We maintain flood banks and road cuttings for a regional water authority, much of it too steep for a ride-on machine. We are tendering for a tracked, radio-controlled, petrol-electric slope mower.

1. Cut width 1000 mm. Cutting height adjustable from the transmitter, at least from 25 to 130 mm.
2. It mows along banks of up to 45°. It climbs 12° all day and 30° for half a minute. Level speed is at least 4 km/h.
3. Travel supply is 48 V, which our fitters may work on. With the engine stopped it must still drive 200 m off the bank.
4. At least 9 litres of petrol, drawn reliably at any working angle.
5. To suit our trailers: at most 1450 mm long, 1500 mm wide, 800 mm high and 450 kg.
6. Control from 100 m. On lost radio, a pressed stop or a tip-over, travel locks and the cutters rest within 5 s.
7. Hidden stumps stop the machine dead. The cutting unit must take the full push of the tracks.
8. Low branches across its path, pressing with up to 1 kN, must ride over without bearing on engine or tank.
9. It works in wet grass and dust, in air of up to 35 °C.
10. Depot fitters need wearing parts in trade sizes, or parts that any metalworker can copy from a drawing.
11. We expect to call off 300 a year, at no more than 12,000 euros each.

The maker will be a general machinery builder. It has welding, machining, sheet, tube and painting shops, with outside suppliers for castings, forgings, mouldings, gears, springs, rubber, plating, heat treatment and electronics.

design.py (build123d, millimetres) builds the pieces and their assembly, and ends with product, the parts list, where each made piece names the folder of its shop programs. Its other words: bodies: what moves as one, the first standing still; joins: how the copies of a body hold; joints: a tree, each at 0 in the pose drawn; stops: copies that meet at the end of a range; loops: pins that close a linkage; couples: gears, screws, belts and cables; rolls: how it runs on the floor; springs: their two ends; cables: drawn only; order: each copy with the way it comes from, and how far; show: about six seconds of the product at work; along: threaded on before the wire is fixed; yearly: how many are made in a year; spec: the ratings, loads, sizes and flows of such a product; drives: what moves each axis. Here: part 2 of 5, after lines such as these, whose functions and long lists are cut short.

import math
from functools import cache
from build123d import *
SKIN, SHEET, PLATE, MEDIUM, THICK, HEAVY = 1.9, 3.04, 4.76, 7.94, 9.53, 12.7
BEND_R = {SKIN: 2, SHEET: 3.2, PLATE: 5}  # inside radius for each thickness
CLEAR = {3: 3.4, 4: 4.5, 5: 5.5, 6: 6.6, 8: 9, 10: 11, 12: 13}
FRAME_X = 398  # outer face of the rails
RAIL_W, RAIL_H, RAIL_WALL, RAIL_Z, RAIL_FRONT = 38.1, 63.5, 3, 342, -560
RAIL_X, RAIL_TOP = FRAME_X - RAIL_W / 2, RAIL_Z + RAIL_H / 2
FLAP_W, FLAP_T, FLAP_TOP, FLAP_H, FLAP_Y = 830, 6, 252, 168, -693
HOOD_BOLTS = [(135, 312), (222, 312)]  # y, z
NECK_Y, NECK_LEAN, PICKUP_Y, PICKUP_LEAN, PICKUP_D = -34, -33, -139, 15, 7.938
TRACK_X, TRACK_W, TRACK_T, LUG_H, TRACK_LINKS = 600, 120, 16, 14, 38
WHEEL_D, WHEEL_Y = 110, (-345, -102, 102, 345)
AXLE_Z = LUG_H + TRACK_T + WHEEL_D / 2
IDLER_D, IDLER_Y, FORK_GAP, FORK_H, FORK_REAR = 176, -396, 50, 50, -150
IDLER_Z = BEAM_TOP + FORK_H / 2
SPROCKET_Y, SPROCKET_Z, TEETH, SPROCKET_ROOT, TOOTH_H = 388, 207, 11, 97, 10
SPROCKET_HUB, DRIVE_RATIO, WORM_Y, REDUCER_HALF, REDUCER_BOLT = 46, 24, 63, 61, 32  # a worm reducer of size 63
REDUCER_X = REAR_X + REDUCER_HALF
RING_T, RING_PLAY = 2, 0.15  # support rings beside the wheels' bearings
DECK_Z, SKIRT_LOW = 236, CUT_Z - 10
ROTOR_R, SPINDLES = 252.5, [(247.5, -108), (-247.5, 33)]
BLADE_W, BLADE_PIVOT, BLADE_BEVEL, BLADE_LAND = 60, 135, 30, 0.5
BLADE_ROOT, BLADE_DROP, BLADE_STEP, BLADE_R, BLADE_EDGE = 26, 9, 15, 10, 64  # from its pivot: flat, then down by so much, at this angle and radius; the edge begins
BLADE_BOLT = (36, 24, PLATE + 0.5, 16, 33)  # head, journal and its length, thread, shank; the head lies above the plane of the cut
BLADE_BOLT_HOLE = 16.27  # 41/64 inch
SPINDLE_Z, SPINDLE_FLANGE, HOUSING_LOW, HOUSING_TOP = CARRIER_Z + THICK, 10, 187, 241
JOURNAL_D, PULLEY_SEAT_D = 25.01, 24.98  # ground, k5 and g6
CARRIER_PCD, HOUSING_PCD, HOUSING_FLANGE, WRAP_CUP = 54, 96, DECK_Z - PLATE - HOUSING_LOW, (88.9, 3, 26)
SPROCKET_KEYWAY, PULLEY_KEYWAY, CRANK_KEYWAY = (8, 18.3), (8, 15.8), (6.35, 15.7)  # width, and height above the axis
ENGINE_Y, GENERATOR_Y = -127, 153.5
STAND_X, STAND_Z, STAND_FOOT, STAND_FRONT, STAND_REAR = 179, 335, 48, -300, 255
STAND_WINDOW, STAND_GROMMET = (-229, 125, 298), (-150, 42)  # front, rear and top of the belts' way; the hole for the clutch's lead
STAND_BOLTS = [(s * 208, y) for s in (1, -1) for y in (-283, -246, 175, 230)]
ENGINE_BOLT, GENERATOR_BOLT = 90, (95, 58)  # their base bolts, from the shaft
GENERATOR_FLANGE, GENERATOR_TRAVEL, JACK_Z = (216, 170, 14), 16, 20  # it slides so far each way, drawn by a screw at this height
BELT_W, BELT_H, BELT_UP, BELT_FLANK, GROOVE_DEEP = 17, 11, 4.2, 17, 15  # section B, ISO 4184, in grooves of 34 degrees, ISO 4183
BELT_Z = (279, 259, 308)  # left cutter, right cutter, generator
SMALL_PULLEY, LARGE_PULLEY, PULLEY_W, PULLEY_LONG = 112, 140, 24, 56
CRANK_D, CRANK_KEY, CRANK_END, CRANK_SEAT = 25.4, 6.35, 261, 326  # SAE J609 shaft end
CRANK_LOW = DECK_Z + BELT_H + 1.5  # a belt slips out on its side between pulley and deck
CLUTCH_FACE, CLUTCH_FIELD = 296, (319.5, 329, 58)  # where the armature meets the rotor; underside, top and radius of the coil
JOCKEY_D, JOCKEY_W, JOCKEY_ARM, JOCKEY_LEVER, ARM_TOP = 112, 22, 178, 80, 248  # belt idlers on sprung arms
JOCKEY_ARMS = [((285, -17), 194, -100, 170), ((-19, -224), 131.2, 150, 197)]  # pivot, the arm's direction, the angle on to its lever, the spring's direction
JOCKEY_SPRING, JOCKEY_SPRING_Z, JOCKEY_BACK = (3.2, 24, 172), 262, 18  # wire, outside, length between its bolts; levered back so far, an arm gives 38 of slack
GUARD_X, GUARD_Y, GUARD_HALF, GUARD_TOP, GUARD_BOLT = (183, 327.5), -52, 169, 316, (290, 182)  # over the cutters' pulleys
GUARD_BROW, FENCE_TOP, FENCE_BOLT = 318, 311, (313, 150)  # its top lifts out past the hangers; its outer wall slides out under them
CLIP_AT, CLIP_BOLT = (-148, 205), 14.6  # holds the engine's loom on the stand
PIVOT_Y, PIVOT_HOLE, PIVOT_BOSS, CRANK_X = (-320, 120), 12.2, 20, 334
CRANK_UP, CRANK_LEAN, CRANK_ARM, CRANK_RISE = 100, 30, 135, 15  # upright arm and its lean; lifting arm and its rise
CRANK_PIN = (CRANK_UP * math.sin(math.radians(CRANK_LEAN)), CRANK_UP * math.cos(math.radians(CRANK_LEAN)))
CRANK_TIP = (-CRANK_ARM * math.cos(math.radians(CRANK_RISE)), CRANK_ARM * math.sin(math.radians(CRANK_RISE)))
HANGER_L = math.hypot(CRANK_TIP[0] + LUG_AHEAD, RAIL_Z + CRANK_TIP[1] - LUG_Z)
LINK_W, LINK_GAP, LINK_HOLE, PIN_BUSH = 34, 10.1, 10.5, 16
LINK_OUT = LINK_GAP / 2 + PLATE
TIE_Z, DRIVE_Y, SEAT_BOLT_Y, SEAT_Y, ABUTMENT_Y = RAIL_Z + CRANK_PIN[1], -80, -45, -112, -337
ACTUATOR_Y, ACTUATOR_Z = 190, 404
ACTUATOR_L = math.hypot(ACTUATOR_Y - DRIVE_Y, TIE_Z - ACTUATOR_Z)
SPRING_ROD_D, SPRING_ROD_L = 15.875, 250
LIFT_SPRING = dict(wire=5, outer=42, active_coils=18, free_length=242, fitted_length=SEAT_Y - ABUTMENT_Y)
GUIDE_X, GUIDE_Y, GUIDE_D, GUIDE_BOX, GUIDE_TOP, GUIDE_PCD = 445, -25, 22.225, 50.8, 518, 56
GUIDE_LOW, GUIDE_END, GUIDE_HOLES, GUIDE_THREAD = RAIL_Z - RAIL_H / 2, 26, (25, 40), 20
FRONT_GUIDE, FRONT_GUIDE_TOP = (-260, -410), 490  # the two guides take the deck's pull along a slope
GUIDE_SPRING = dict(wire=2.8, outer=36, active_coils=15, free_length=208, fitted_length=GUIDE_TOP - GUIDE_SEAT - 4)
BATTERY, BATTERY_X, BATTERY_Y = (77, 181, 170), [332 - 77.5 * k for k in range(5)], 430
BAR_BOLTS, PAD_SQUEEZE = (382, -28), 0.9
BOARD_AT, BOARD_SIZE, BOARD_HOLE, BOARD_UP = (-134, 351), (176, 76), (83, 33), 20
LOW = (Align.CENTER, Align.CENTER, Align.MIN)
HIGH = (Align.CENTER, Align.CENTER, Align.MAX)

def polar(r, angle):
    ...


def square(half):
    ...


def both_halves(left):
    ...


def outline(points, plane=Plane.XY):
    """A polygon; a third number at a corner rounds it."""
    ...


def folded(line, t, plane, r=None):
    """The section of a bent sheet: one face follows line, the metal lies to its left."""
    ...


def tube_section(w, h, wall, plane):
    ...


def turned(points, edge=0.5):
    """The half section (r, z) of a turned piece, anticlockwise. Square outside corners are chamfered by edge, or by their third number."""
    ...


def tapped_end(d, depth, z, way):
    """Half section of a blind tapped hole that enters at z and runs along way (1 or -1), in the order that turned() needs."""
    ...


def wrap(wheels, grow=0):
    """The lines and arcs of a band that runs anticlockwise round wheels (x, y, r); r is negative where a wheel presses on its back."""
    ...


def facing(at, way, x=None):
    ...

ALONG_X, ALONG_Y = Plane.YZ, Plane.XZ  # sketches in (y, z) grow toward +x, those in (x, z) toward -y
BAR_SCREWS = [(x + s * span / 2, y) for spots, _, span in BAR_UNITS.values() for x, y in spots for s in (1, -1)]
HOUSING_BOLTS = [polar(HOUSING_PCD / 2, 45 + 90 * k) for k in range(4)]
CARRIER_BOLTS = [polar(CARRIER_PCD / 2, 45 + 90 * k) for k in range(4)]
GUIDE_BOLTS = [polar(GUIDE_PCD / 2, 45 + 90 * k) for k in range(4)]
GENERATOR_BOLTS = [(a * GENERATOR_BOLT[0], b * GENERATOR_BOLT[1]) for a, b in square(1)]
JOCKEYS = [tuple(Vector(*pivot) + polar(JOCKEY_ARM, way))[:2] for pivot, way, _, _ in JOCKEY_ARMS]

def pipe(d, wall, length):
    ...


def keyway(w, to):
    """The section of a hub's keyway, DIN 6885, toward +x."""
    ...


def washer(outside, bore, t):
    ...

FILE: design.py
def make_engine_stand():
    x, foot, (front, rear, top) = STAND_X, DECK_Z + PLATE, STAND_WINDOW
    with BuildPart() as stand:
        extrude(folded([(x + STAND_FOOT, foot), (x, foot), (x, STAND_Z), (-x, STAND_Z), (-x, foot), (-x - STAND_FOOT, foot)], PLATE, ALONG_Y.offset(-STAND_REAR)), STAND_REAR - STAND_FRONT)
        with BuildSketch(ALONG_X):  # the belts pass under the sides
            add(outline([(front, DECK_Z), (rear, DECK_Z), (rear, top, 15), (front, top, 15)]))
            with Locations(*HOOD_BOLTS):
                Circle(CLEAR[6] / 2)
        extrude(amount=x + STAND_FOOT, both=True, mode=Mode.SUBTRACT)
        with BuildSketch(Plane.XY.offset(STAND_Z)):
            with Locations((0, ENGINE_Y)):
                Circle(80.5 / 2)
                with Locations(*square(ENGINE_BOLT)):
                    Circle(CLEAR[10] / 2)
            with Locations((0, GENERATOR_Y)):
                SlotCenterToCenter(2 * GENERATOR_TRAVEL, 40, rotation=90)
                with Locations(*GENERATOR_BOLTS):
                    Circle(CLEAR[8] / 2)
            with Locations(STAND_GROMMET):
                Circle(10 / 2)
            with Locations((CLIP_AT[0] + CLIP_BOLT, CLIP_AT[1])):
                Circle(CLEAR[5] / 2)
        extrude(amount=-PLATE, mode=Mode.SUBTRACT)
        with BuildSketch(Plane.XY.offset(DECK_Z)):
            with Locations(*STAND_BOLTS):
                Circle(CLEAR[8] / 2)
        extrude(amount=PLATE, mode=Mode.SUBTRACT)
    return stand.part


def make_stand_end():  # shuts the generator's belt in, and takes its tension screw
    with BuildPart() as end:
        with BuildSketch(ALONG_Y):
            add(outline(both_halves([(STAND_X, DECK_Z + 2, 3), (STAND_X, STAND_Z, BEND_R[PLATE] + PLATE), (26, STAND_Z, 5), (14, STAND_Z + JACK_Z + 14, 10)])))
            with Locations((0, STAND_Z + JACK_Z)):
                Circle(CLEAR[8] / 2, mode=Mode.SUBTRACT)
        extrude(amount=-PLATE)
    return end.part


def make_belt_guard():
    y, foot, (inner, outer) = GUARD_HALF, DECK_Z + SKIN, GUARD_X
    with BuildPart() as guard:
        extrude(folded([(y + 24, foot), (y, foot), (y, GUARD_TOP), (-y, GUARD_TOP), (-y, foot), (-y - 24, foot)], SKIN, ALONG_X.offset(inner)), outer - inner)
        extrude(outline([(outer, FENCE_TOP - 4), (outer, GUARD_TOP), (GUARD_BROW, GUARD_TOP), (GUARD_BROW, FENCE_TOP - 4)], ALONG_Y), y, both=True, mode=Mode.SUBTRACT)
        with BuildSketch(Plane.XY.offset(DECK_Z)):
            for side in (1, -1):
                with Locations((GUARD_BOLT[0], side * GUARD_BOLT[1])):
                    Circle(CLEAR[6] / 2)
                with Locations((inner, side * (y + 24))):  # clears the engine stand's foot
                    RectangleRounded(2 * STAND_FOOT, 34, 3)
        extrude(amount=SKIN, mode=Mode.SUBTRACT)
    return guard.part


def make_guard_fence():  # the belt guard's outer wall
    x, y = FENCE_BOLT
    with BuildPart() as fence:
        extrude(folded([(x - 11, DECK_Z), (GUARD_X[1], DECK_Z), (GUARD_X[1], FENCE_TOP)], SKIN, ALONG_Y), GUARD_HALF - SKIN - 1, both=True)
        with Locations((x, y, DECK_Z + SKIN), (x, -y, DECK_Z + SKIN)):
            Hole(CLEAR[6] / 2, SKIN)
    return fence.part


def make_spindle_housing():  # two seats, K6, for 6205 bearings of clearance C3
    top, under, r = HOUSING_TOP - HOUSING_LOW, HOUSING_FLANGE, 51.99 / 2
    with BuildPart() as housing:
        revolve(turned([(r, 0), (35, 0), (35, under - 12), (57, under - 12), (57, under), (33, under), (33, top), (r, top), (r, top - 15), (23, top - 15), (23, 15), (r, 15)]), Axis.Z)
        with Locations(*[(*p, under) for p in HOUSING_BOLTS]):
            Hole(8 / 2, 12)
    return housing.part


SPINDLE_TOP = HOUSING_TOP + PULLEY_LONG - 1 - SPINDLE_Z
JOURNAL = (HOUSING_LOW - SPINDLE_Z, HOUSING_TOP - SPINDLE_Z)
SPINDLE_KEY = (HOUSING_TOP + PULLEY_LONG / 2 - SPINDLE_Z, 40)  # middle, length


def make_spindle():
    (seat, step), top, flange = JOURNAL, SPINDLE_TOP, SPINDLE_FLANGE
    with BuildPart() as spindle:
        revolve(turned([(0, -5), (12.5, -5), (12.5, 0), (37.5, 0), (37.5, flange), (16, flange), (16, seat), (JOURNAL_D / 2, seat), (JOURNAL_D / 2, step, 0),
                        (PULLEY_SEAT_D / 2, step), (PULLEY_SEAT_D / 2, top), *tapped_end(10, 24, top, -1)]), Axis.Z)
        with Locations(*[(*p, flange) for p in CARRIER_BOLTS]):
            Hole(8 / 2, flange)
        with BuildSketch(ALONG_X.offset(12.5 - 4)):  # keyway, DIN 6885
            with Locations((0, SPINDLE_KEY[0])):
                SlotOverall(SPINDLE_KEY[1], 8, rotation=90)
        extrude(amount=5, mode=Mode.SUBTRACT)
    return spindle.part


def sleeve(outside, bore, length, edge=0.3):
    with BuildPart() as ring:
        revolve(turned([(bore / 2, 0), (outside / 2, 0), (outside / 2, length), (bore / 2, length)], edge), Axis.Z)
    return ring.part


def make_bearing_spacer():
    return sleeve(31, 25.2, HOUSING_TOP - HOUSING_LOW - 30)


def make_blade_carrier():
    with BuildPart() as carrier:
        with BuildSketch():
            SlotCenterToCenter(2 * BLADE_PIVOT, 54)
            Circle(55)
            fillet(vertices().filter_by(lambda v: abs(v.X) < 60 and abs(abs(v.Y) - 27) < 0.01), 20)
            Circle(25.2 / 2, mode=Mode.SUBTRACT)
            with Locations(*CARRIER_BOLTS):
                Circle(CLEAR[8] / 2, mode=Mode.SUBTRACT)
            with Locations((BLADE_PIVOT, 0), (-BLADE_PIVOT, 0)):
                Circle(BLADE_BOLT_HOLE / 2, mode=Mode.SUBTRACT)
        extrude(amount=THICK)
    return carrier.part


def make_wrap_cup():
    return pipe(*WRAP_CUP)


def blade_blank():
    foot = BLADE_ROOT + BLADE_DROP / math.tan(math.radians(BLADE_STEP))
    with BuildPart() as blank:
        extrude(folded([(-BLADE_W, BLADE_DROP), (BLADE_ROOT, BLADE_DROP), (foot, 0), (ROTOR_R, 0)], PLATE, ALONG_Y, BLADE_R), BLADE_W / 2, both=True)
        with BuildSketch():
            with Locations((ROTOR_R / 2, 0)):
                SlotCenterToCenter(ROTOR_R, BLADE_W)
            with Locations((-BLADE_PIVOT, 0)):
                Circle(ROTOR_R, mode=Mode.INTERSECT)
            Circle(BLADE_BOLT[1] / 2 + 0.25, mode=Mode.SUBTRACT)
        extrude(amount=BLADE_DROP + PLATE, mode=Mode.INTERSECT)
    return blank.part


def make_blade():
    half, run = BLADE_W / 2, (PLATE - BLADE_LAND) / math.tan(math.radians(BLADE_BEVEL))
    with BuildPart() as blade:
        add(blade_blank())
        extrude(outline([(-half, BLADE_LAND), (run - half, PLATE), (-half, PLATE)], ALONG_X.offset(BLADE_EDGE)), ROTOR_R, dir=(1, 0, 0), mode=Mode.SUBTRACT)
    return blade.part


def make_blade_bolt():
    return shoulder_pin(*BLADE_BOLT)


def groove(pitch_d, z):
    """A groove for section B, ISO 4183."""
    top, low = pitch_d / 2 + BELT_UP, BELT_W / 2 - GROOVE_DEEP * math.tan(math.radians(BELT_FLANK))
    return [(top, z - BELT_W / 2), (top - GROOVE_DEEP, z - low), (top - GROOVE_DEEP, z + low), (top, z + BELT_W / 2)]


def make_spindle_pulley():  # turned over on the left spindle, for the upper belt
    r, z, h, top = LARGE_PULLEY / 2 + BELT_UP, BELT_Z[1] - HOUSING_TOP, PULLEY_W / 2, PULLEY_LONG
    with BuildPart() as pulley:
        revolve(turned([(12.5, 0), (16.5, 0), (16.5, 2), (23, 2), (23, z - h), (r, z - h), *groove(LARGE_PULLEY, z), (r, z + h), (23, z + h), (23, top - 2), (16.5, top - 2), (16.5, top), (12.5, top)]), Axis.Z)
        extrude(keyway(*PULLEY_KEYWAY), top, mode=Mode.SUBTRACT)
    return pulley.part


GENERATOR_LOW, GENERATOR_SEAT = BELT_Z[2] - PULLEY_W / 2, 325


def make_generator_pulley():
    r, top = SMALL_PULLEY / 2 + BELT_UP, GENERATOR_SEAT - GENERATOR_LOW
    with BuildPart() as pulley:
        revolve(turned([(12.5, 0), (r, 0), *groove(SMALL_PULLEY, PULLEY_W / 2), (r, PULLEY_W), (22, PULLEY_W), (22, top), (12.5, top)]), Axis.Z)
        extrude(keyway(*PULLEY_KEYWAY), top, mode=Mode.SUBTRACT)
    return pulley.part


def jockey_arm(angle):
    tip = polar(JOCKEY_LEVER, angle)
    with BuildPart() as arm:
        with BuildSketch():
            for end in ((JOCKEY_ARM, 0), tip):
                add(Face(wrap([(0, 0, 24), (*end, 15)])))
            Circle(31.3 / 2, mode=Mode.SUBTRACT)
            with Locations((JOCKEY_ARM, 0)):
                Circle(10 / 2, mode=Mode.SUBTRACT)
            with Locations(tip):
                Circle(8 / 2, mode=Mode.SUBTRACT)
            with Locations(polar(JOCKEY_LEVER / 2, angle)):  # for the 1/2 inch square of the bar that levers it back
                Rectangle(13, 13, rotation=angle, mode=Mode.SUBTRACT)
        extrude(amount=-MEDIUM)
    return arm.part


def make_left_jockey_arm():
    return jockey_arm(JOCKEY_ARMS[0][2])


def make_right_jockey_arm():
    return jockey_arm(JOCKEY_ARMS[1][2])


def make_tall_jockey_post():
    return sleeve(25, 10.5, BELT_Z[0] - JOCKEY_W / 2 - ARM_TOP)


# ================================================================ lift
def make_bell_crank():
    with BuildPart() as crank:
        with BuildSketch(ALONG_X):
            for end in (CRANK_PIN, CRANK_TIP):
                add(Face(wrap([(0, 0, 25), (*end, LINK_W / 2)])))
            fillet(vertices().filter_by(lambda v: 26 < math.hypot(v.X, v.Y) < 50), 12)
            Circle(31.3 / 2, mode=Mode.SUBTRACT)
            with Locations(CRANK_PIN, CRANK_TIP):
                Circle(PIN_BUSH / 2, mode=Mode.SUBTRACT)
        extrude(amount=THICK / 2, both=True)
    return crank.part


HUB_L, HUB_X = 30.2, CRANK_X - 6  # the hub's inner end
PIVOT_L = FRAME_X - RAIL_W - HUB_X + 1.8


def make_crank_hub():  # for two flanged bushes 20 x 23
    return sleeve(31, 23, HUB_L, 0.5)


def shoulder_pin(head, journal, length, thread, shank):
    """A pin with a head, whose shoulder lies at z = 0; its threaded shank points to -z."""
    with BuildPart() as pin:
        revolve(turned([(0, -shank), (thread / 2, -shank, 1.2), (thread / 2, 0), (journal / 2, 0), (journal / 2, length), (head / 2, length), (head / 2, length + 6), (0, length + 6)], 0.3), Axis.Z)
        with Locations(*[(s * (head - 3), 0, length) for s in (1, -1)]):  # spanner flats
            Box(head, head, 6, align=LOW, mode=Mode.SUBTRACT)
    return pin.part


PIVOT_PIN, JOCKEY_PIN = (30, 19.95, PIVOT_L, 12, RAIL_W + 18), (30, 19.95, PIVOT_L, 12, 23)
DRIVE_PIN_X, DRIVE_COLLAR_D, DRIVE_SHANK = CRANK_X + LINK_OUT + PLATE, 28, 42
DRIVE_COLLAR, DRIVE_END = RAIL_X - 13 - DRIVE_PIN_X, RAIL_X + 13 - DRIVE_PIN_X  # the actuator's eye lies between them


def make_pivot_pin():
    return shoulder_pin(*PIVOT_PIN)


def make_jockey_pin():
    return shoulder_pin(*JOCKEY_PIN)


def make_drive_pin():  # the collar stays seated up to 120 N m; the actuator's 3000 N ask 91
    r, journal = DRIVE_COLLAR_D / 2, 15.9 / 2
    with BuildPart() as pin:
        revolve(turned([(0, -DRIVE_SHANK), (6, -DRIVE_SHANK, 1.2), (6, 0), (r, 0), (r, DRIVE_COLLAR), (journal, DRIVE_COLLAR), (journal, DRIVE_END), *tapped_end(8, 16, DRIVE_END, -1)], 0.3), Axis.Z)
        with Locations(*[(s * (DRIVE_COLLAR_D - 2), 0, DRIVE_COLLAR) for s in (1, -1)]):  # spanner flats
            Box(DRIVE_COLLAR_D, DRIVE_COLLAR_D, 8, align=HIGH, mode=Mode.SUBTRACT)
    return pin.part


def link(length, holes):
    with BuildPart() as bar:
        with BuildSketch(ALONG_X):
            with Locations((length / 2, 0)):
                SlotCenterToCenter(length, LINK_W)
            for y, d in holes.items():
                with Locations((y, 0)):
                    Circle(d / 2, mode=Mode.SUBTRACT)
        extrude(amount=PLATE / 2, both=True)
    return bar.part


TIE_FRONT, TIE_L = PIVOT_Y[0] + CRANK_PIN[0], PIVOT_Y[1] - PIVOT_Y[0]


def make_tie_bar():
    return link(TIE_L, {0: LINK_HOLE, DRIVE_Y - TIE_FRONT: PIVOT_HOLE, SEAT_BOLT_Y - TIE_FRONT: LINK_HOLE, TIE_L: LINK_HOLE})


def make_hanger():
    return link(HANGER_L, {0: CLEAR[8], HANGER_L: CLEAR[8]})


def make_pin_bush():
    return sleeve(PIN_BUSH - 0.15, 10.2, LINK_GAP)


def make_hanger_bush():
    return sleeve(PIN_BUSH - 0.15, 8.2, LINK_GAP)


def make_drive_spacer():
    return sleeve(DRIVE_COLLAR_D, PIVOT_HOLE, LINK_GAP)


def make_spring_seat():
    x = CRANK_X + LINK_OUT
    with BuildPart() as seat:
        extrude(folded([(x, SEAT_BOLT_Y + 16), (x, SEAT_Y), (RAIL_X + 23, SEAT_Y)], PLATE, Plane.XY), 25, both=True)
        with BuildSketch(ALONG_X.offset(x)):
            with Locations((DRIVE_Y, 0)):
                Circle(PIVOT_HOLE / 2)
            with Locations((SEAT_BOLT_Y, 0)):
                Circle(LINK_HOLE / 2)
        extrude(amount=PLATE, mode=Mode.SUBTRACT)
        with BuildSketch(ALONG_Y.offset(-SEAT_Y)):
            with Locations((RAIL_X, 0)):
                Circle(SPRING_ROD_D / 2 + 0.1)
        extrude(amount=-PLATE, mode=Mode.SUBTRACT)
    return seat.part


def make_spring_rod():
    return pipe(SPRING_ROD_D, 0, SPRING_ROD_L)


def make_spring_abutment():
    rise = (CRANK_UP - CRANK_PIN[1]) / 2
    with BuildPart() as abutment:
        with BuildSketch(ALONG_Y):
            add(outline(both_halves([(16, RAIL_TOP), (22, TIE_Z - 25, 10), (22, TIE_Z + 38, 15)])))
            with Locations((0, TIE_Z + rise)):  # the rod rises as the cranks pass the upright
                SlotCenterToCenter(2 * rise + 2, 18, rotation=90, mode=Mode.SUBTRACT)
        extrude(amount=THICK)
    return abutment.part


def coil(spring):
    return pipe(spring["outer"], spring["wire"], spring["fitted_length"])


def make_lift_spring():
    return coil(LIFT_SPRING)


def make_guide_spring():
    return coil(GUIDE_SPRING)


def make_actuator_lug():
    h = ACTUATOR_Z - RAIL_TOP
    with BuildPart() as lug:
        with BuildSketch(ALONG_X):
            add(outline([(-14, 0), (50, 0), (12, h + 14, 12), (-14, h + 14, 12)]))
            with Locations((0, h)):
                Circle(10.2 / 2, mode=Mode.SUBTRACT)
        extrude(amount=THICK / 2, both=True)
    return lug.part


GUIDE_REACH = (GUIDE_X - FRAME_X, FRONT_GUIDE[1] - RAIL_FRONT - RAIL_W)  # from the left rail, and from the cross member


def guide_bracket(reach):
    with BuildPart() as bracket:
        extrude(tube_section(GUIDE_BOX, GUIDE_BOX, RAIL_WALL, ALONG_X.offset(-reach)), reach + GUIDE_END)
        Cylinder(GUIDE_HOLES[0] / 2, GUIDE_BOX, mode=Mode.SUBTRACT)
        Cylinder(GUIDE_HOLES[1] / 2, GUIDE_BOX, align=LOW, mode=Mode.SUBTRACT)
    return bracket.part


def make_guide_bracket():
    return guide_bracket(GUIDE_REACH[0])


def make_front_guide_bracket():
    return guide_bracket(GUIDE_REACH[1])


def make_guide_bush():
    r, land = GUIDE_D / 2 + 0.125, 10  # relieved above the land, so that the deck may tilt by 10; the board keeps it within 2
    with BuildPart() as bush:
        revolve(turned([(r, -6), (12.54, -6), (12.54, 0), (19, 0), (19, 4), (14.5, 4), (14.5, 40), (r + 1, 40), (r + 1, land + 2), (r, land)]), Axis.Z)
    return bush.part


def make_guide_foot():
    r = GUIDE_D / 2 + 0.075
    with BuildPart() as foot:
        revolve(turned([(r, 0), (37.5, 0), (37.5, 8), (17, 8), (17, 22), (r, 22)]), Axis.Z)
        with Locations(*[(*p, 8) for p in GUIDE_BOLTS]):  # oversize: it is bolted down where its bush leads it
            Hole(8 / 2)
    return foot.part


GUIDE_L, FRONT_GUIDE_L, GUIDE_LEAD = GUIDE_TOP - DECK_Z - 4, FRONT_GUIDE_TOP - DECK_Z - 4, 2


def guide_rod(length, end):
    r = GUIDE_D / 2
    with BuildPart() as rod:
        revolve(turned([(0, 0), (r, 0), (r, length, GUIDE_LEAD), *end], 0), Axis.Z)
    return rod.part


def make_guide_rod():
    return guide_rod(GUIDE_L, tapped_end(8, GUIDE_THREAD, GUIDE_L, -1))


def make_front_guide_rod():
    return guide_rod(FRONT_GUIDE_L, [(0, FRONT_GUIDE_L)])


def make_spring_cap():
    with BuildPart() as cap:
        revolve(turned([(11.3, -8), (14.5, -8), (14.5, 0), (18.5, 0), (18.5, 5), (4.5, 5), (4.5, 0), (11.3, 0)]), Axis.Z)
    return cap.part


# ================================================================ electrics that the maker makes
def make_battery_frame():
    with BuildPart() as frame:
        with BuildSketch():
            with Locations((sum(BAR_BOLTS) / 2, 0)):
                RectangleRounded(BAR_BOLTS[0] - BAR_BOLTS[1] + 22, BATTERY[1] + 24, 8)
                RectangleRounded(BATTERY_X[0] - BATTERY_X[-1] + BATTERY[0] + 1, BATTERY[1] + 1, 3, mode=Mode.SUBTRACT)
            with Locations(*[(x, 0) for x in BAR_BOLTS]):
                Circle(CLEAR[8] / 2, mode=Mode.SUBTRACT)
        extrude(amount=PLATE)
    return frame.part


def battery_strip(t, holes):
    with BuildPart() as bar:
        with BuildSketch():
            with Locations((sum(BAR_BOLTS) / 2, 0)):
                RectangleRounded(BAR_BOLTS[0] - BAR_BOLTS[1] + 24, 40, 5)
            with Locations(*[(x, 0) for x in BAR_BOLTS]):
                Circle(CLEAR[8] / 2, mode=Mode.SUBTRACT)
            with Locations(*[(x, 0) for x, _ in BAR_SCREWS]):
                Circle(holes / 2, mode=Mode.SUBTRACT)
        extrude(amount=t)
    return bar.part


def make_battery_bar():
    return battery_strip(PLATE, 4)


def make_battery_pad():
    return battery_strip(FLAP_T, 7)


def make_control_board():
    with BuildPart() as board:
        with BuildSketch():
            Rectangle(*BOARD_SIZE)
            with GridLocations(2 * BOARD_HOLE[0], 2 * BOARD_HOLE[1], 2, 2):
                Circle(3.2 / 2, mode=Mode.SUBTRACT)
        extrude(amount=1.6)
    return board.part


# ================================================================ bought: fasteners and bearings
FLANGED = {6: (10, 6.6, 14.2, 1.1), 8: (13, 8.1, 18, 1.2), 10: (15, 9.2, 22.3, 1.5)}  # DIN 6921 and 6923: flats, head, flange, its edge
HEXAGON = {4: (7, 2.8, 3.2, 5), 5: (8, 3.5, 4.7, 6.2), 6: (10, 4, 5.2, 7), 8: (13, 5.3, 6.8, 9.2), 10: (16, 6.4, 8.4, 11.4), 11.11: (16, 7, 0, 0), 12: (18, 7.5, 10.8, 14.4), 16: (24, 10, 14.8, 19.6)}  # flats, head, nut, lock nut
WELD_NUT = {5: (10, 4), 6: (11, 5), 8: (14, 6.5)}  # DIN 929: flats, height
PAN = {3: (5.6, 2.4), 4: (8, 3.1), 5: (9.5, 3.7)}  # ISO 7045


def hexagon(flats, high):
    with BuildPart() as head:
        with BuildSketch():
            RegularPolygon(flats / 2, 6, major_radius=False)
        extrude(amount=high)
        Cone(0.48 * flats + 1.7 * high, 0.48 * flats, high, align=LOW, mode=Mode.INTERSECT)
    return head.part


def flange(d):
    flats, _, wide, edge = FLANGED[d]
    return turned([(0, 0), (wide / 2, 0), (wide / 2, edge), (flats / 2 - 0.2, edge + 0.22 * (wide - flats)), (0, edge + 0.22 * (wide - flats))], 0)


def shank(d, length):
    return turned([(0, -length), (d / 2, -length, 0.1 * d), (d / 2, 0, 0), (0, 0)])


def make_flange_bolt(d, length):
    with BuildPart() as bolt:
        add(hexagon(*FLANGED[d][:2]))
        revolve(flange(d), Axis.Z)
        revolve(shank(d, length), Axis.Z)
    return bolt.part


def make_hex_bolt(d, length):
    with BuildPart() as bolt:
        add(hexagon(*HEXAGON[d][:2]))
        revolve(shank(d, length), Axis.Z)
    return bolt.part


def make_pan_screw(d, length):
    wide, high = PAN[d]
    with BuildPart() as screw:
        revolve(turned([(0, 0), (wide / 2, 0), (wide / 2, 0.45 * high), (0.3 * wide, high), (0, high)], 0), Axis.Z)
        revolve(shank(d, length), Axis.Z)
        with Locations((0, 0, high)), PolarLocations(0, 2, angular_range=180):
            Box(0.5 * wide, 0.1 * wide, 0.5 * high, align=HIGH, mode=Mode.SUBTRACT)
    return screw.part


def make_cap_screw(d, length):  # ISO 4762
    with BuildPart() as screw:
        Cylinder(0.85 * d, d, align=LOW)
        revolve(shank(d, length), Axis.Z)
        with BuildSketch(Plane.XY.offset(d)):
            RegularPolygon(0.4 * d, 6, major_radius=False)
        extrude(amount=-d / 2, mode=Mode.SUBTRACT)
    return screw.part


def make_flange_nut(d):
    with BuildPart() as nut:
        add(hexagon(FLANGED[d][0], d))
        revolve(flange(d), Axis.Z)
        Hole(d / 2)
    return nut.part


def make_nut(d):
    with BuildPart() as nut:
        add(hexagon(HEXAGON[d][0], HEXAGON[d][2]))
        Hole(d / 2)
    return nut.part


def make_lock_nut(d):
    with BuildPart() as nut:
        add(make_nut(d))
        Cylinder(0.45 * HEXAGON[d][0], HEXAGON[d][3], align=LOW)
        Hole(d / 2)
    return nut.part


def make_weld_nut(d):
    with BuildPart() as nut:
        add(hexagon(*WELD_NUT[d]))
        Hole(d / 2)
    return nut.part


def make_key(w, h, length):  # DIN 6885 A; lies along z, its floor at x = 0
    with BuildPart() as key:
        with BuildSketch(ALONG_X):
            SlotOverall(length, w, rotation=90)
        extrude(amount=h)
    return key.part


def key_seat(w, length, floor, middle):
    return Pos(floor, 0, middle) * make_key(w, w, length)


BEARINGS = {6204: (20, 28.6, 47, 14), 6205: (25, 33.6, 52, 15)}  # bore, inner ring, outside, width


def make_inner_ring(number):
    bore, ring, _, wide = BEARINGS[number]
    return washer(ring, bore, wide)


def make_outer_ring(number):
    _, ring, outside, wide = BEARINGS[number]
    return sleeve(outside, ring + 0.6, wide)


def make_support_ring():  # DIN 988 S
    return washer(28, 20.1, RING_T)


def make_large_washer():  # ISO 7093, M8
    return washer(24, 8.4, 2)


def make_flanged_bush():  # 20 x 23 x 16.5
    with BuildPart() as bush:
        revolve(turned([(10.02, -15), (11.5, -15), (11.5, 0), (15, 0), (15, 1.5), (10.02, 1.5)], 0.3), Axis.Z)
    return bush.part


# ================================================================ bought: tracks and their drives
TRACK_WHEELS = [(SPROCKET_Y, SPROCKET_Z, SPROCKET_ROOT), (IDLER_Y, IDLER_Z, IDLER_D / 2), (WHEEL_Y[0], AXLE_Z, WHEEL_D / 2), (WHEEL_Y[-1], AXLE_Z, WHEEL_D / 2)]
TRACK_LINE = wrap(TRACK_WHEELS, TRACK_T / 2)
TOOTH_WAY = Vector(0, *tuple(TRACK_LINE @ 0.0)[:2]) - Vector(0, SPROCKET_Y, SPROCKET_Z)
LUG = [(10, 2), (10, -24), (27, -24), (33, -11), (59, -11), (59, 11), (24, 13)]  # across, along
LUG_TOP = [(13, 0), (13, -19), (24, -19), (30, -6), (55, -6), (55, 6), (24, 8)]


def make_track():
    def station(k):  # x across, y along, z outward from the pitch line
        at, way = TRACK_LINE @ (k / TRACK_LINKS), TRACK_LINE % (k / TRACK_LINKS)
        return Plane((0, at.X, at.Y), x_dir=(1, 0, 0), z_dir=(0, way.Y, -way.X)).location

    half = TRACK_T / 2
    with BuildPart() as lug:
        loft([outline(LUG, Plane.XY.offset(half - 6)), outline(LUG_TOP, Plane.XY.offset(half + LUG_H))], ruled=True)
    with BuildPart() as horns:
        for side in (1, -1):
            extrude(outline(both_halves([(13, 1 - half), (6, -half - 20)]), ALONG_X.offset(side * 19.5 - 7.5)), 15)
    with BuildPart() as pocket:
        extrude(outline(both_halves([(19, -half - 4), (10, TOOTH_H + 1 - half)]), ALONG_X), 9, both=True)
    links = range(TRACK_LINKS)
    with BuildPart() as track:
        with BuildSketch(ALONG_X):
            add(Face(wrap(TRACK_WHEELS, TRACK_T)))
            add(Face(wrap(TRACK_WHEELS)), mode=Mode.SUBTRACT)
        extrude(amount=TRACK_W / 2, both=True)
        with BuildSketch(ALONG_X):  # the ridge along the middle
            add(Face(wrap(TRACK_WHEELS, TRACK_T + 2)))
            add(Face(wrap(TRACK_WHEELS, half)), mode=Mode.SUBTRACT)
        extrude(amount=2, both=True)
        add([station(k) * pocket.part for k in links], mode=Mode.SUBTRACT)
        other = mirror(lug.part, Plane.YZ, mode=Mode.PRIVATE)
        add([part for k in links for part in (station(k) * lug.part, station(k + 0.5) * other, station(k + 0.5) * horns.part)])
        split(bisect_by=Plane.XY, keep=Keep.TOP)  # the lugs flatten on the ground
    return track.part


MOTOR_FACE, MOTOR_W, MOTOR_TOP = 105, 110, 275  # above the output's axis
OUTPUT_SEAT = TRACK_X - SPROCKET_HUB / 2 - REDUCER_X
OUTPUT_END = OUTPUT_SEAT + SPROCKET_HUB - 1

def make_reducer_case():
    with BuildPart() as case:
        extrude(outline([(-72, -72, 14), (102, -72, 14), (102, 72, 6), (-72, 72, 14)], ALONG_X), 48, both=True)
        with Locations(*[(0, 15, z) for z in range(-54, 60, 18)]):  # cooling ribs
            Box(110, 170, 4)
        with Locations(Plane.YZ):
            Cylinder(55, 2 * REDUCER_HALF)
            Cylinder(25, 2 * REDUCER_HALF + 8)  # pilots
        with Locations((0, WORM_Y, 70)):
            Cylinder(32, MOTOR_FACE - 70, align=LOW)
        extrude(outline([(a, WORM_Y + b, 12) for a, b in both_halves([(MOTOR_W / 2, -MOTOR_W / 2), (MOTOR_W / 2, MOTOR_W / 2)])], Plane.XY.offset(MOTOR_FACE - 12)), 12)
        with Locations(Plane.YZ):
            Cylinder(53, 40, mode=Mode.SUBTRACT)
            Cylinder(18.03, 140, mode=Mode.SUBTRACT)
        with Locations((0, WORM_Y, -45)):
            Cylinder(13.05, 160, align=LOW, mode=Mode.SUBTRACT)
        for side in (1, -1):
            with Locations(*[facing((side * REDUCER_HALF, a, b), (side, 0, 0)) for a, b in square(REDUCER_BOLT)]):
                Cylinder(10 / 2, 24, align=HIGH, mode=Mode.SUBTRACT)
    return case.part


def make_reducer_output():  # bronze wheel and shaft
    with BuildPart() as output:
        revolve(turned([(0, -62), (18, -62), (18, -19.9), (49.5, -19.9), (49.5, 19.9), (18, 19.9), (18, OUTPUT_SEAT), (15, OUTPUT_SEAT), (15, OUTPUT_END), *tapped_end(10, 26, OUTPUT_END, -1)]), Axis.Z)
        add(key_seat(8, 40, 11, OUTPUT_SEAT + SPROCKET_HUB / 2), mode=Mode.SUBTRACT)
    return output.part


def make_motor_stator():
    w = MOTOR_W / 2
    with BuildPart() as stator:
        extrude(outline(both_halves([(w, -w, 12), (w, w, 12)]), Plane.XY.offset(MOTOR_FACE)), 10)
        extrude(outline(both_halves([(w - 20, -w), (w, 20 - w), (w, w - 20), (w - 20, w)]), Plane.XY.offset(MOTOR_FACE)), MOTOR_TOP - MOTOR_FACE)
        with Locations(Pos(0, 0, MOTOR_FACE + 22)), PolarLocations(w, 4), GridLocations(1, 14, 1, 5):
            Box(6, 5, 130, align=LOW, mode=Mode.SUBTRACT)
        with Locations(*[(*polar(62, 45 + 90 * k), MOTOR_FACE + 10) for k in range(4)]):
            add(hexagon(10, 5))
        revolve(turned([(0, MOTOR_FACE), (9.55, MOTOR_FACE), (9.55, 125), (31, 125), (31, 255), (9.55, 255), (9.55, MOTOR_TOP), (0, MOTOR_TOP)], 0), Axis.Z, mode=Mode.SUBTRACT)
    return stator.part


def make_motor_rotor():  # with the worm
    with BuildPart() as rotor:
        revolve(turned([(0, -44.9), (13, -44.9), (13, 40), (9.5, 40), (9.5, 125.1), (30, 125.1), (30, 254.9), (9.5, 254.9), (9.5, 302), (0, 302)]), Axis.Z)
    return rotor.part


def make_motor_brake():
    with BuildPart() as brake:
        revolve(turned([(9.6, MOTOR_TOP), (48, MOTOR_TOP), (48, 312, 6), (0, 312), (0, 304), (9.6, 304)]), Axis.Z)
    return brake.part


def make_breather():
    with BuildPart() as breather:
        Cylinder(6, 108, align=LOW)
        with Locations((0, 0, 96)):
            add(hexagon(20, 14))
        with Locations((0, 0, 110)):
            Cylinder(11, 16, align=LOW)
    return breather.part


# ================================================================ bought: engine, about its crankshaft and base
SHROUD_LOW, SHROUD_TOP, DRUM_R, FAN_R = 210, 325, 132, 104
BANKS = [(-45, -18, 132), (-135, 18, 158)]  # left and right cylinder: direction, offset across, height
CLEANER = [(40, -140), (124, -226), (104, -240), (101, -324, 42)]
WING = [(128, -22, SHROUD_TOP), (156, -192, SHROUD_TOP), (197, -149, 295), (184, -60, 286)]  # corners of the two facets over a cylinder
STARTER_AT, DIPSTICK, HOSE_LINE = (-135, 36), ((88, 48, 70), (166, 77, 286)), ((-20, 94, 264), (-100, 20, 256))


def bank(angle, across, z):
    """x across the cylinder, y up, z out along its bore."""
    return Plane((*polar(across, angle + 90), z), x_dir=(*polar(1, angle + 90), 0), z_dir=(*polar(1, angle), 0))


def rod_between(d, *points):
    with BuildPart() as rod:
        with BuildLine() as path:
            Spline(*points) if len(points) > 2 else Line(*points)
        with BuildSketch(Plane(path.line @ 0, z_dir=path.line % 0)):
            Circle(d / 2)
        sweep()
    return rod.part


def make_engine_sump():
    with BuildPart() as sump:
        with BuildSketch():
            RectangleRounded(304, 300, 40)
        extrude(amount=26)
        chamfer(sump.edges().group_by(Axis.Z)[-1], 12)
        Cylinder(40, 4, align=HIGH)  # pilot
        Hole(17.55)
        with Locations(*square(ENGINE_BOLT)):
            Cylinder(10 / 2, 24, align=LOW, mode=Mode.SUBTRACT)
    return sump.part


@cache
def make_engine_block():
    with BuildPart() as block:
        with Locations((0, 0, 26)):
            Cylinder(104, SHROUD_LOW - 26, align=LOW)
        for spot in BANKS:
            with BuildSketch(bank(*spot).offset(60)):
                RectangleRounded(88, 88, 20)
            extrude(amount=160)
            with BuildSketch(*[bank(*spot).offset(r) for r in range(112, 205, 13)]):  # fins
                RectangleRounded(118, 102, 16)
            extrude(amount=4)
            with BuildSketch(bank(*spot).offset(212)):  # head
                RectangleRounded(122, 102, 14)
            extrude(amount=38)
        revolve(turned([(0, 26), (17.55, 26), (17.55, 85), (80, 85), (80, 195), (17.55, 195), (17.55, SHROUD_LOW), (0, SHROUD_LOW)], 0), Axis.Z, mode=Mode.SUBTRACT)
    return block.part


def make_crankshaft():  # with flywheel and fan
    low, seat = CRANK_END + 1 - STAND_Z, CRANK_SEAT - STAND_Z
    with BuildPart() as shaft:
        revolve(turned([(0, low + 40), (11.11 / 2, low + 40, 0), (11.11 / 2, low), (CRANK_D / 2, low), (CRANK_D / 2, seat), (17.5, seat), (17.5, 85.1), (70, 85.1), (70, 110), (22, 110), (22, 170), (70, 170),
                        (70, 194.9), (17.5, 194.9), (17.5, 222), (98, 222), (98, 262), (30, 262), (30, 300), (0, 300)]), Axis.Z)
        with Locations(Pos(0, 0, 262)), PolarLocations(76, 14):
            Box(40, 3, 46, align=LOW, rotation=(0, 0, 25))
        add(key_seat(CRANK_KEY, 50, CRANK_D / 2 - 3.5, (low + seat) / 2), mode=Mode.SUBTRACT)
    return shaft.part


def make_engine_shroud():
    ridge, front, corner, rear = [Vector(p) for p in WING]
    with BuildPart() as wing:
        extrude(outline([(0, 0), (0, -140), *CLEANER[:2], *[p[:2] for p in WING[1:]], (122, 40)], Plane.XY.offset(SHROUD_LOW)), SHROUD_TOP - SHROUD_LOW)
        for a, b in ((front, corner), (corner, rear)):
            split(bisect_by=Plane(ridge, z_dir=(a - ridge).cross(b - ridge)), keep=Keep.BOTTOM)
        fillet(wing.edges().filter_by(lambda e: e.center().X > 135 and e.center().Y < -50 and e.center().Z > SHROUD_LOW + 1), 6)
        with Locations(*[Pos(x, -120 - 0.45 * x, SHROUD_TOP) * Rot(0, 0, 45) for x in (76, 98, 120)]):
            Box(2, 46, 2, mode=Mode.SUBTRACT)
    with BuildPart() as shroud:
        revolve(turned([(0, SHROUD_LOW), (DRUM_R, SHROUD_LOW, 0), (DRUM_R + 2, 300), (DRUM_R, 320), (DRUM_R - 4, SHROUD_TOP + 1), (DRUM_R - 7, SHROUD_TOP + 7), (119, SHROUD_TOP + 7), (119, SHROUD_TOP + 3), (0, SHROUD_TOP + 3)], 0), Axis.Z)
        add(wing.part)
        mirror(wing.part, Plane.YZ)
        with Locations((*STARTER_AT, SHROUD_LOW)):  # over the starter's pinion
            Cylinder(34, 38, align=LOW)
            with Locations((0, 0, 38)):
                Cone(34, 16, 22, align=LOW)
        Cylinder(FAN_R, 3 * SHROUD_TOP, mode=Mode.SUBTRACT)
    return shroud.part


SHROUD_BOLTS = [((159.85, -21, 222), 31.8), ((*polar(133.2, 35), 256), 35)]  # on the left; their directions


def make_shroud_bolt():
    with BuildPart() as head:
        add(hexagon(*FLANGED[6][:2]))
        revolve(flange(6), Axis.Z)
    return head.part


def make_cylinder_baffle():  # leads the air over the fins; in a cylinder's coordinates, as are plug cap and head bracket
    with BuildPart() as baffle:
        with BuildSketch(ALONG_X.offset(59)):
            with Locations((0, 167)):
                RectangleRounded(102, 86, 6)
        extrude(amount=1)
        with Locations((60, 0, 167)), GridLocations(1, 56, 1, 2):  # beads
            Box(2, 6, 60, align=(Align.MIN, Align.CENTER, Align.CENTER))
    return baffle.part


PLUG_AT = (78, 0, 228)


def make_plug_cap():
    with BuildPart() as cap:
        with Locations(facing((61, *PLUG_AT[1:]), (1, 0, 0))):
            Cylinder(10, 28, align=LOW)
        fillet(cap.edges().group_by(Axis.X)[-1], 4)
        with Locations(facing(PLUG_AT, (0, 1, 0))):
            Cylinder(6, 22, align=LOW)
    return cap.part


def make_head_bracket():
    with BuildPart() as bracket:
        with BuildSketch(Plane.XY.offset(248)):
            with Locations((0, 63)):
                RectangleRounded(104, 24, 4)
            with Locations((16, 63)):
                Circle(4, mode=Mode.SUBTRACT)
        extrude(amount=2)
        with Locations((42, 65, 250), (-42, 65, 250)):
            add(hexagon(10, 6))
    return bracket.part


def make_fan_ring():
    with BuildPart() as ring:
        revolve(turned([(FAN_R, SHROUD_TOP + 3), (119, SHROUD_TOP + 3), (119, 333), (113, 338), (FAN_R, 338)], 0), Axis.Z)
    return ring.part


def make_fan_screen():
    with BuildPart() as screen:
        with BuildSketch(Plane.XY.offset(331)):
            for r in range(FAN_R, 28, -7):
                Circle(r)
                Circle(r - 3, mode=Mode.SUBTRACT)
            Circle(23)
            with PolarLocations(61, 16):
                Rectangle(82, 3)
            with PolarLocations(83, 4, 11.25):  # pads of its screws
                Rectangle(24, 30)
                Circle(5, mode=Mode.SUBTRACT)
        extrude(amount=7)
    return screen.part


def make_air_cleaner():
    with BuildPart() as box:
        extrude(outline(both_halves([CLEANER[0], (103, -204.5), (98, -320, 38)]), Plane.XY.offset(SHROUD_LOW + 6)), 298 - SHROUD_LOW - 6)
    return box.part


def make_cleaner_cover():
    with BuildPart() as cover:
        extrude(outline(both_halves(CLEANER), Plane.XY.offset(298)), SHROUD_TOP - 298)
        fillet(cover.edges().group_by(Axis.Z)[-1].filter_by(lambda e: e.center().Y < -230), 5)
        with Locations(*[(s * 72, -256, SHROUD_TOP) for s in (1, -1)]):  # two knobs
            Cylinder(15, 4, align=LOW)
            Box(28, 6, 13, align=LOW, rotation=(0, 0, 100))
    return cover.part


def make_valve_cover():
    with BuildPart() as cover:
        with BuildSketch():
            RectangleRounded(118, 100, 14)
        extrude(amount=5)
        with BuildSketch(Plane.XY.offset(5)):
            RectangleRounded(92, 84, 16)
        extrude(amount=20, taper=15)
        fillet(cover.edges().group_by(Axis.Z)[-1], 5)
        with Locations((0, 0, 25)), GridLocations(1, 14, 1, 3):
            Box(52, 4, 3)
        with Locations((0, 0, 5)), GridLocations(17, 1, 3, 1):  # ribs on its flanks
            Box(3, 85, 12, align=LOW)
        with Locations((0, 0, 5)), GridLocations(1, 17, 1, 3):
            Box(93, 3, 12, align=LOW)
        with Locations(*[(a * 50, b * 41, 5) for a, b in square(1)]):
            add(hexagon(10, 6))
    return cover.part


def make_starter():
    with BuildPart() as starter:
        revolve(turned([(0, 52), (33, 52, 5), (33, 170, 0), (0, 170)]), Axis.Z)
        with Locations((-8, 52, 60)):  # solenoid
            Box(40, 50, 40, align=LOW)
    return starter.part


def make_starter_flange():
    with BuildPart() as nose:
        revolve(turned([(0, 170), (35, 170), (35, 182), (33, 182), (33, SHROUD_LOW), (0, SHROUD_LOW)]), Axis.Z)
    return nose.part


def make_starter_boot():
    with BuildPart() as boot:
        with Locations(facing((-28, 60, 84), (-1, 0, 0))):
            Cylinder(12, 26, align=LOW)
        with Locations((-42, 60, 56)):
            Cone(7, 10, 26, align=LOW)
    return boot.part


def make_pump_bracket():  # in the right cylinder's coordinates, as are pump and hose
    with BuildPart() as bracket:
        extrude(outline(both_halves([(52, 51), (42, 112), (16, 162)]), Plane.XY.offset(248)), 2)
        with Locations((0, 161, 248)):
            Box(30, 2, 16, align=LOW)
    return bracket.part


def make_fuel_pump():
    with BuildPart() as pump:
        with Locations((0, 106, 250)):
            Cylinder(26, 26, align=LOW)
            with BuildSketch(Plane.XY.offset(250)):
                with Locations((0, 106)):
                    SlotOverall(88, 20, rotation=90)
            extrude(amount=6)
            with Locations((0, 35, 6), (0, -35, 6)):
                add(hexagon(10, 6))
            with Locations((0, 0, 26)), PolarLocations(0, 3, angular_range=180):  # ribs of its cover
                Box(48, 1.5, 1.5, align=LOW)
        for hose in (HOSE_LINE, ((18, 98, 264), (76, 60, 262))):  # from the filter, and to the carburettor
            add(rod_between(13, *hose))
            way = (Vector(hose[1]) - hose[0]).normalized()
            with Locations(facing(way * 20 + hose[0], way)):  # clip
                Cylinder(8, 7)
    return pump.part


def make_fuel_filter():
    r = PICKUP_D / 2
    with BuildPart() as body:
        revolve(turned([(0, 0), (r, 0), (r, 9.5), (14, 13), (14.5, 44), (17, 45), (17, 51), (r, 52.5), (r, 62), (0, 62)], 0), Axis.Z)
    return body.part


def make_dipstick_tube():
    with BuildPart() as tube:
        add(rod_between(24, *DIPSTICK))
        add(make_engine_block(), mode=Mode.SUBTRACT)
    return tube.part


def make_dipstick_cap():
    with BuildPart() as cap:
        revolve(turned([(0, 0), (21, 0), (21, 17, 3), (0, 17)]), Axis.Z)
        with PolarLocations(22, 12):
            Cylinder(2.5, 17, align=LOW, mode=Mode.SUBTRACT)
    return cap.part


def make_oil_filter():
    with BuildPart() as can:
        with Locations(facing((90, -6, 128), (1, 0, 0))):
            Cylinder(36, 100, align=LOW)
        fillet(can.edges().group_by(Axis.X)[-1], 8)
        add(make_engine_block(), mode=Mode.SUBTRACT)
    return can.part


FUEL_SOLENOID = (0, -258, 92)  # its terminal, under the float bowl
SILENCER_AT, TAILPIPE = (0, -322, 58), ((130, -313, 80), (170, -293, 123))


def make_carburettor():  # with manifold, solenoid and governor plate
    with BuildPart() as carb:
        with Locations((0, -258, 150)):
            Box(78, 92, SHROUD_LOW + 6 - 150, align=LOW)
            Cylinder(27, 32, align=HIGH)
            Cylinder(11, 150 - FUEL_SOLENOID[2], align=HIGH)
        with Locations(facing((0, -206, 172), (1, 0, 0))):
            Cylinder(16, 130)
        with Locations((0, -305, 168)):
            Box(150, 3, 66)
        with Locations(*[facing((x, -306.5, z), (0, -1, 0)) for x, z in ((-60, 188), (-15, 180), (30, 190), (60, 160))]):
            Cylinder(5.5, 6, align=LOW)
    return carb.part


def make_silencer():
    with BuildPart() as silencer:
        with Locations(facing(SILENCER_AT, (1, 0, 0))):
            Cylinder(46, 340)
        fillet(silencer.edges().filter_by(GeomType.CIRCLE), 10)
        for side, (angle, _, z) in zip((1, -1), BANKS):
            add(rod_between(28, (side * 148, -174, z - 45), (side * 146, -186, 58), (side * 135, -240, 52), (side * 125, -300, 58)))
        add(rod_between(30, *TAILPIPE))  # blows up and to the left, away from the grass and the tank
        with Locations(facing(TAILPIPE[1], Vector(TAILPIPE[1]) - TAILPIPE[0])):  # spark arrester
            Cylinder(18, 22, align=HIGH)
            Cylinder(14, 3, align=HIGH, mode=Mode.SUBTRACT)
        add(make_engine_block(), mode=Mode.SUBTRACT)
    return silencer.part


def make_heat_shield():  # between silencer and carburettor
    with BuildPart() as shield:
        with BuildSketch(ALONG_X):
            Circle(53)
            Circle(52, mode=Mode.SUBTRACT)
            add(outline([(0, 0), polar(120, -25), polar(120, 60), polar(120, 145)]), mode=Mode.INTERSECT)
        extrude(amount=100, both=True)
        with Locations(*[facing((x, *polar(46, angle)), (0, *polar(1, angle))) for x in (-80, 80) for angle in (10, 110)]):  # feet
            Cylinder(6, 6.5, align=LOW)
    return shield.part


def make_crank_pulley():
    r, grooves = SMALL_PULLEY / 2 + BELT_UP, [p for z in sorted(BELT_Z[:2]) for p in groove(SMALL_PULLEY, z)]
    with BuildPart() as pulley:
        revolve(turned([(20.05, CRANK_END), (21, CRANK_END), (21, CRANK_LOW), (r, CRANK_LOW), *grooves, (r, CLUTCH_FACE - 5), (66, CLUTCH_FACE - 5), (66, CLUTCH_FACE), (20.05, CLUTCH_FACE)], 0.3), Axis.Z)
    return pulley.part


def make_clutch_rotor():  # keyed to the crankshaft; its groove drives the generator
    r, low = LARGE_PULLEY / 2 + BELT_UP, CLUTCH_FIELD[0]
    with BuildPart() as rotor:
        revolve(turned([(CRANK_D / 2, CRANK_END), (20, CRANK_END), (20, CLUTCH_FACE), (r, CLUTCH_FACE), *groove(LARGE_PULLEY, BELT_Z[2]), (r, low), (22, low), (22, low + 4), (27, low + 4), (27, CRANK_SEAT), (CRANK_D / 2, CRANK_SEAT)]), Axis.Z)
        extrude(keyway(*CRANK_KEYWAY), CRANK_SEAT, mode=Mode.SUBTRACT)
    return rotor.part


def make_clutch_field():  # its forked arm bears on the head of one of the engine's bolts
    (low, top, r), bolt = CLUTCH_FIELD, math.hypot(ENGINE_BOLT, ENGINE_BOLT)
    with BuildPart() as field:
        revolve(turned([(22.05, low + 0.05), (r, low + 0.05), (r, top), (27.05, top), (27.05, low + 3.95), (22.05, low + 3.95)], 0), Axis.Z)
        with BuildSketch(Plane.XY.offset(low + 2)):
            add(outline([(r - 10, -17), (bolt + 10, -17, 3), (bolt + 10, 17, 3), (r - 10, 17)]))
            with Locations((bolt + 10, 0)):
                SlotCenterToCenter(22, 17.4, mode=Mode.SUBTRACT)
        extrude(amount=5)
    return field.part


def make_generator_case():
    with BuildPart() as case:
        with BuildSketch():
            RectangleRounded(*GENERATOR_FLANGE[:2], 10)
            with Locations(*GENERATOR_BOLTS):
                SlotCenterToCenter(2 * GENERATOR_TRAVEL, CLEAR[8], rotation=90, mode=Mode.SUBTRACT)
        extrude(amount=GENERATOR_FLANGE[2])
        with BuildSketch():
            RectangleRounded(170, 160, 45)
        extrude(amount=180)
        with Locations(*[(0, 0, z) for z in range(50, 160, 22)]):
            Box(182, 90, 5)
        with Locations((-96, 16, 130)):  # terminal box
            Box(36, 56, 50)
        with Locations(facing((0, 80, JACK_Z), (0, 1, 0))):
            Cylinder(8 / 2, 34, align=HIGH, mode=Mode.SUBTRACT)
        revolve(turned([(0, 0), (15.05, 0), (15.05, 30), (56, 30), (56, 150), (15.05, 150), (15.05, 172), (0, 172)], 0), Axis.Z, mode=Mode.SUBTRACT)
    return case.part


def make_generator_rotor():
    low, seat = GENERATOR_LOW + 1 - STAND_Z, GENERATOR_SEAT - STAND_Z
    with BuildPart() as rotor:
        revolve(turned([*tapped_end(10, 24, low, 1), (12.5, low), (12.5, seat), (15, seat), (15, 30.1), (55, 30.1), (55, 149.9), (15, 149.9), (15, 170), (0, 170)]), Axis.Z)
        add(key_seat(8, 25, 8.5, (low + seat) / 2), mode=Mode.SUBTRACT)
    return rotor.part


BELT_PATHS = [*[wrap([(0, ENGINE_Y, SMALL_PULLEY / 2), (*at, LARGE_PULLEY / 2), (*jockey, -JOCKEY_D / 2 - BELT_UP)]) for at, jockey in zip(SPINDLES, JOCKEYS)],
              wrap([(0, ENGINE_Y, LARGE_PULLEY / 2), (0, GENERATOR_Y, SMALL_PULLEY / 2)])]


def make_belt(k):
    path, low = BELT_PATHS[k], BELT_W / 2 - BELT_H * math.tan(math.radians(BELT_FLANK))
    way = path % 0.0
    section = [(BELT_UP, -BELT_W / 2), (BELT_UP, BELT_W / 2), (BELT_UP - BELT_H, low), (BELT_UP - BELT_H, -low)]
    with BuildPart() as belt:
        sweep(outline(section, Plane(path @ 0.0, x_dir=(way.Y, -way.X, 0), z_dir=way)), path)
    return belt.part


def make_jockey_rim():
    r = JOCKEY_D / 2
    with BuildPart() as rim:
        revolve(turned([(13.05, -7), (22, -7), (22, -2), (r - 2, -2), (r - 2, -9.75), (r + 3, -9.75), (r + 3, -9), (r, -8.75), (r, 8.75), (r + 3, 9), (r + 3, 9.75), (r - 2, 9.75), (r - 2, 2), (22, 2), (22, 7), (13.05, 7), (13.05, 3), (15.05, 3), (15.05, -3), (13.05, -3)], 0), Axis.Z)
    return rim.part


def make_jockey_hub():
    h = JOCKEY_W / 2
    with BuildPart() as hub:
        revolve(turned([(5.1, -h), (13, -h), (13, -2.95), (15, -2.95), (15, 2.95), (13, 2.95), (13, h), (5.1, h)], 0), Axis.Z)
    return hub.part


def make_jockey_spring():
    wire, outside, length = JOCKEY_SPRING
    r = (outside - wire) / 2
    eye = r - wire / 2 - 8 / 2  # from a bolt to the middle of the hook that bears on it
    with BuildPart() as spring:
        with Locations((0, 0, eye + r)):
            add(pipe(outside, wire, length - 2 * (eye + r)))
        for z, way in ((eye, 1), (length - eye, -1)):
            with BuildLine(Plane.XZ) as hook:
                Line((r, z + way * (r + wire)), (r, z))
                CenterArc((0, z), r, 0, -200 * way)
            with BuildSketch(Plane.XY.offset(z + way * (r + wire))):
                with Locations((r, 0)):
                    Circle(wire / 2 - 0.02)
            sweep(path=hook.line)
    return spring.part


# ================================================================ bought: actuators; the rod points to +z, the motor lies at -x
ACTUATOR_OFF, ACTUATOR_EYE, GEAR_LOW, GEAR_TOP = 46, 28, 18, 63


def make_actuator_housing():
    top = ACTUATOR_L - 24
    with BuildPart() as housing:
        with BuildSketch(Plane.XY.offset(GEAR_LOW)):
            with Locations((-ACTUATOR_OFF / 2, 0)):
                SlotCenterToCenter(ACTUATOR_OFF, 52)
        extrude(amount=GEAR_TOP - GEAR_LOW)
        fillet(housing.edges().group_by(Axis.Z)[0] + housing.edges().group_by(Axis.Z)[-1], 2.5)
        Box(ACTUATOR_EYE, ACTUATOR_EYE, GEAR_LOW, align=LOW)
        with Locations(Plane.XZ):
            Cylinder(ACTUATOR_EYE / 2, ACTUATOR_EYE)
            Cylinder(10.2 / 2, ACTUATOR_EYE, mode=Mode.SUBTRACT)
        Box(2 * ACTUATOR_EYE, THICK + 0.6, 2 * GEAR_LOW - 1, mode=Mode.SUBTRACT)
        revolve(turned([(12.55, GEAR_TOP), (19, GEAR_TOP), (19, top - 14), (20.5, top - 14), (20.5, top), (12.55, top)], 0), Axis.Z)
    return housing.part


def make_actuator_motor():
    with BuildPart() as motor:
        with Locations((-ACTUATOR_OFF, 0, GEAR_TOP)):
            Cylinder(22, 80, align=LOW)
        fillet(motor.edges().group_by(Axis.Z)[-1], 3)
    return motor.part


def make_actuator_rod():
    with BuildPart() as rod:
        revolve(turned([(0, GEAR_TOP), (12.5, GEAR_TOP), (12.5, ACTUATOR_L + 15, 2), (0, ACTUATOR_L + 15)]), Axis.Z)
        with Locations(facing((0, 0, ACTUATOR_L), (0, 1, 0))):
            Cylinder(16 / 2, 30, mode=Mode.SUBTRACT)
    return rod.part


# ================================================================ bought: fittings
LAMP_AIM = Pos(0, 6, 24) * Rot(-38, 0, 0)  # the bar on its brackets; it shines toward -y
LAMP_SECTION = [(-22, -13), (4, -13), (14, -5), (14, 7), (8, 13), (-22, 13)]
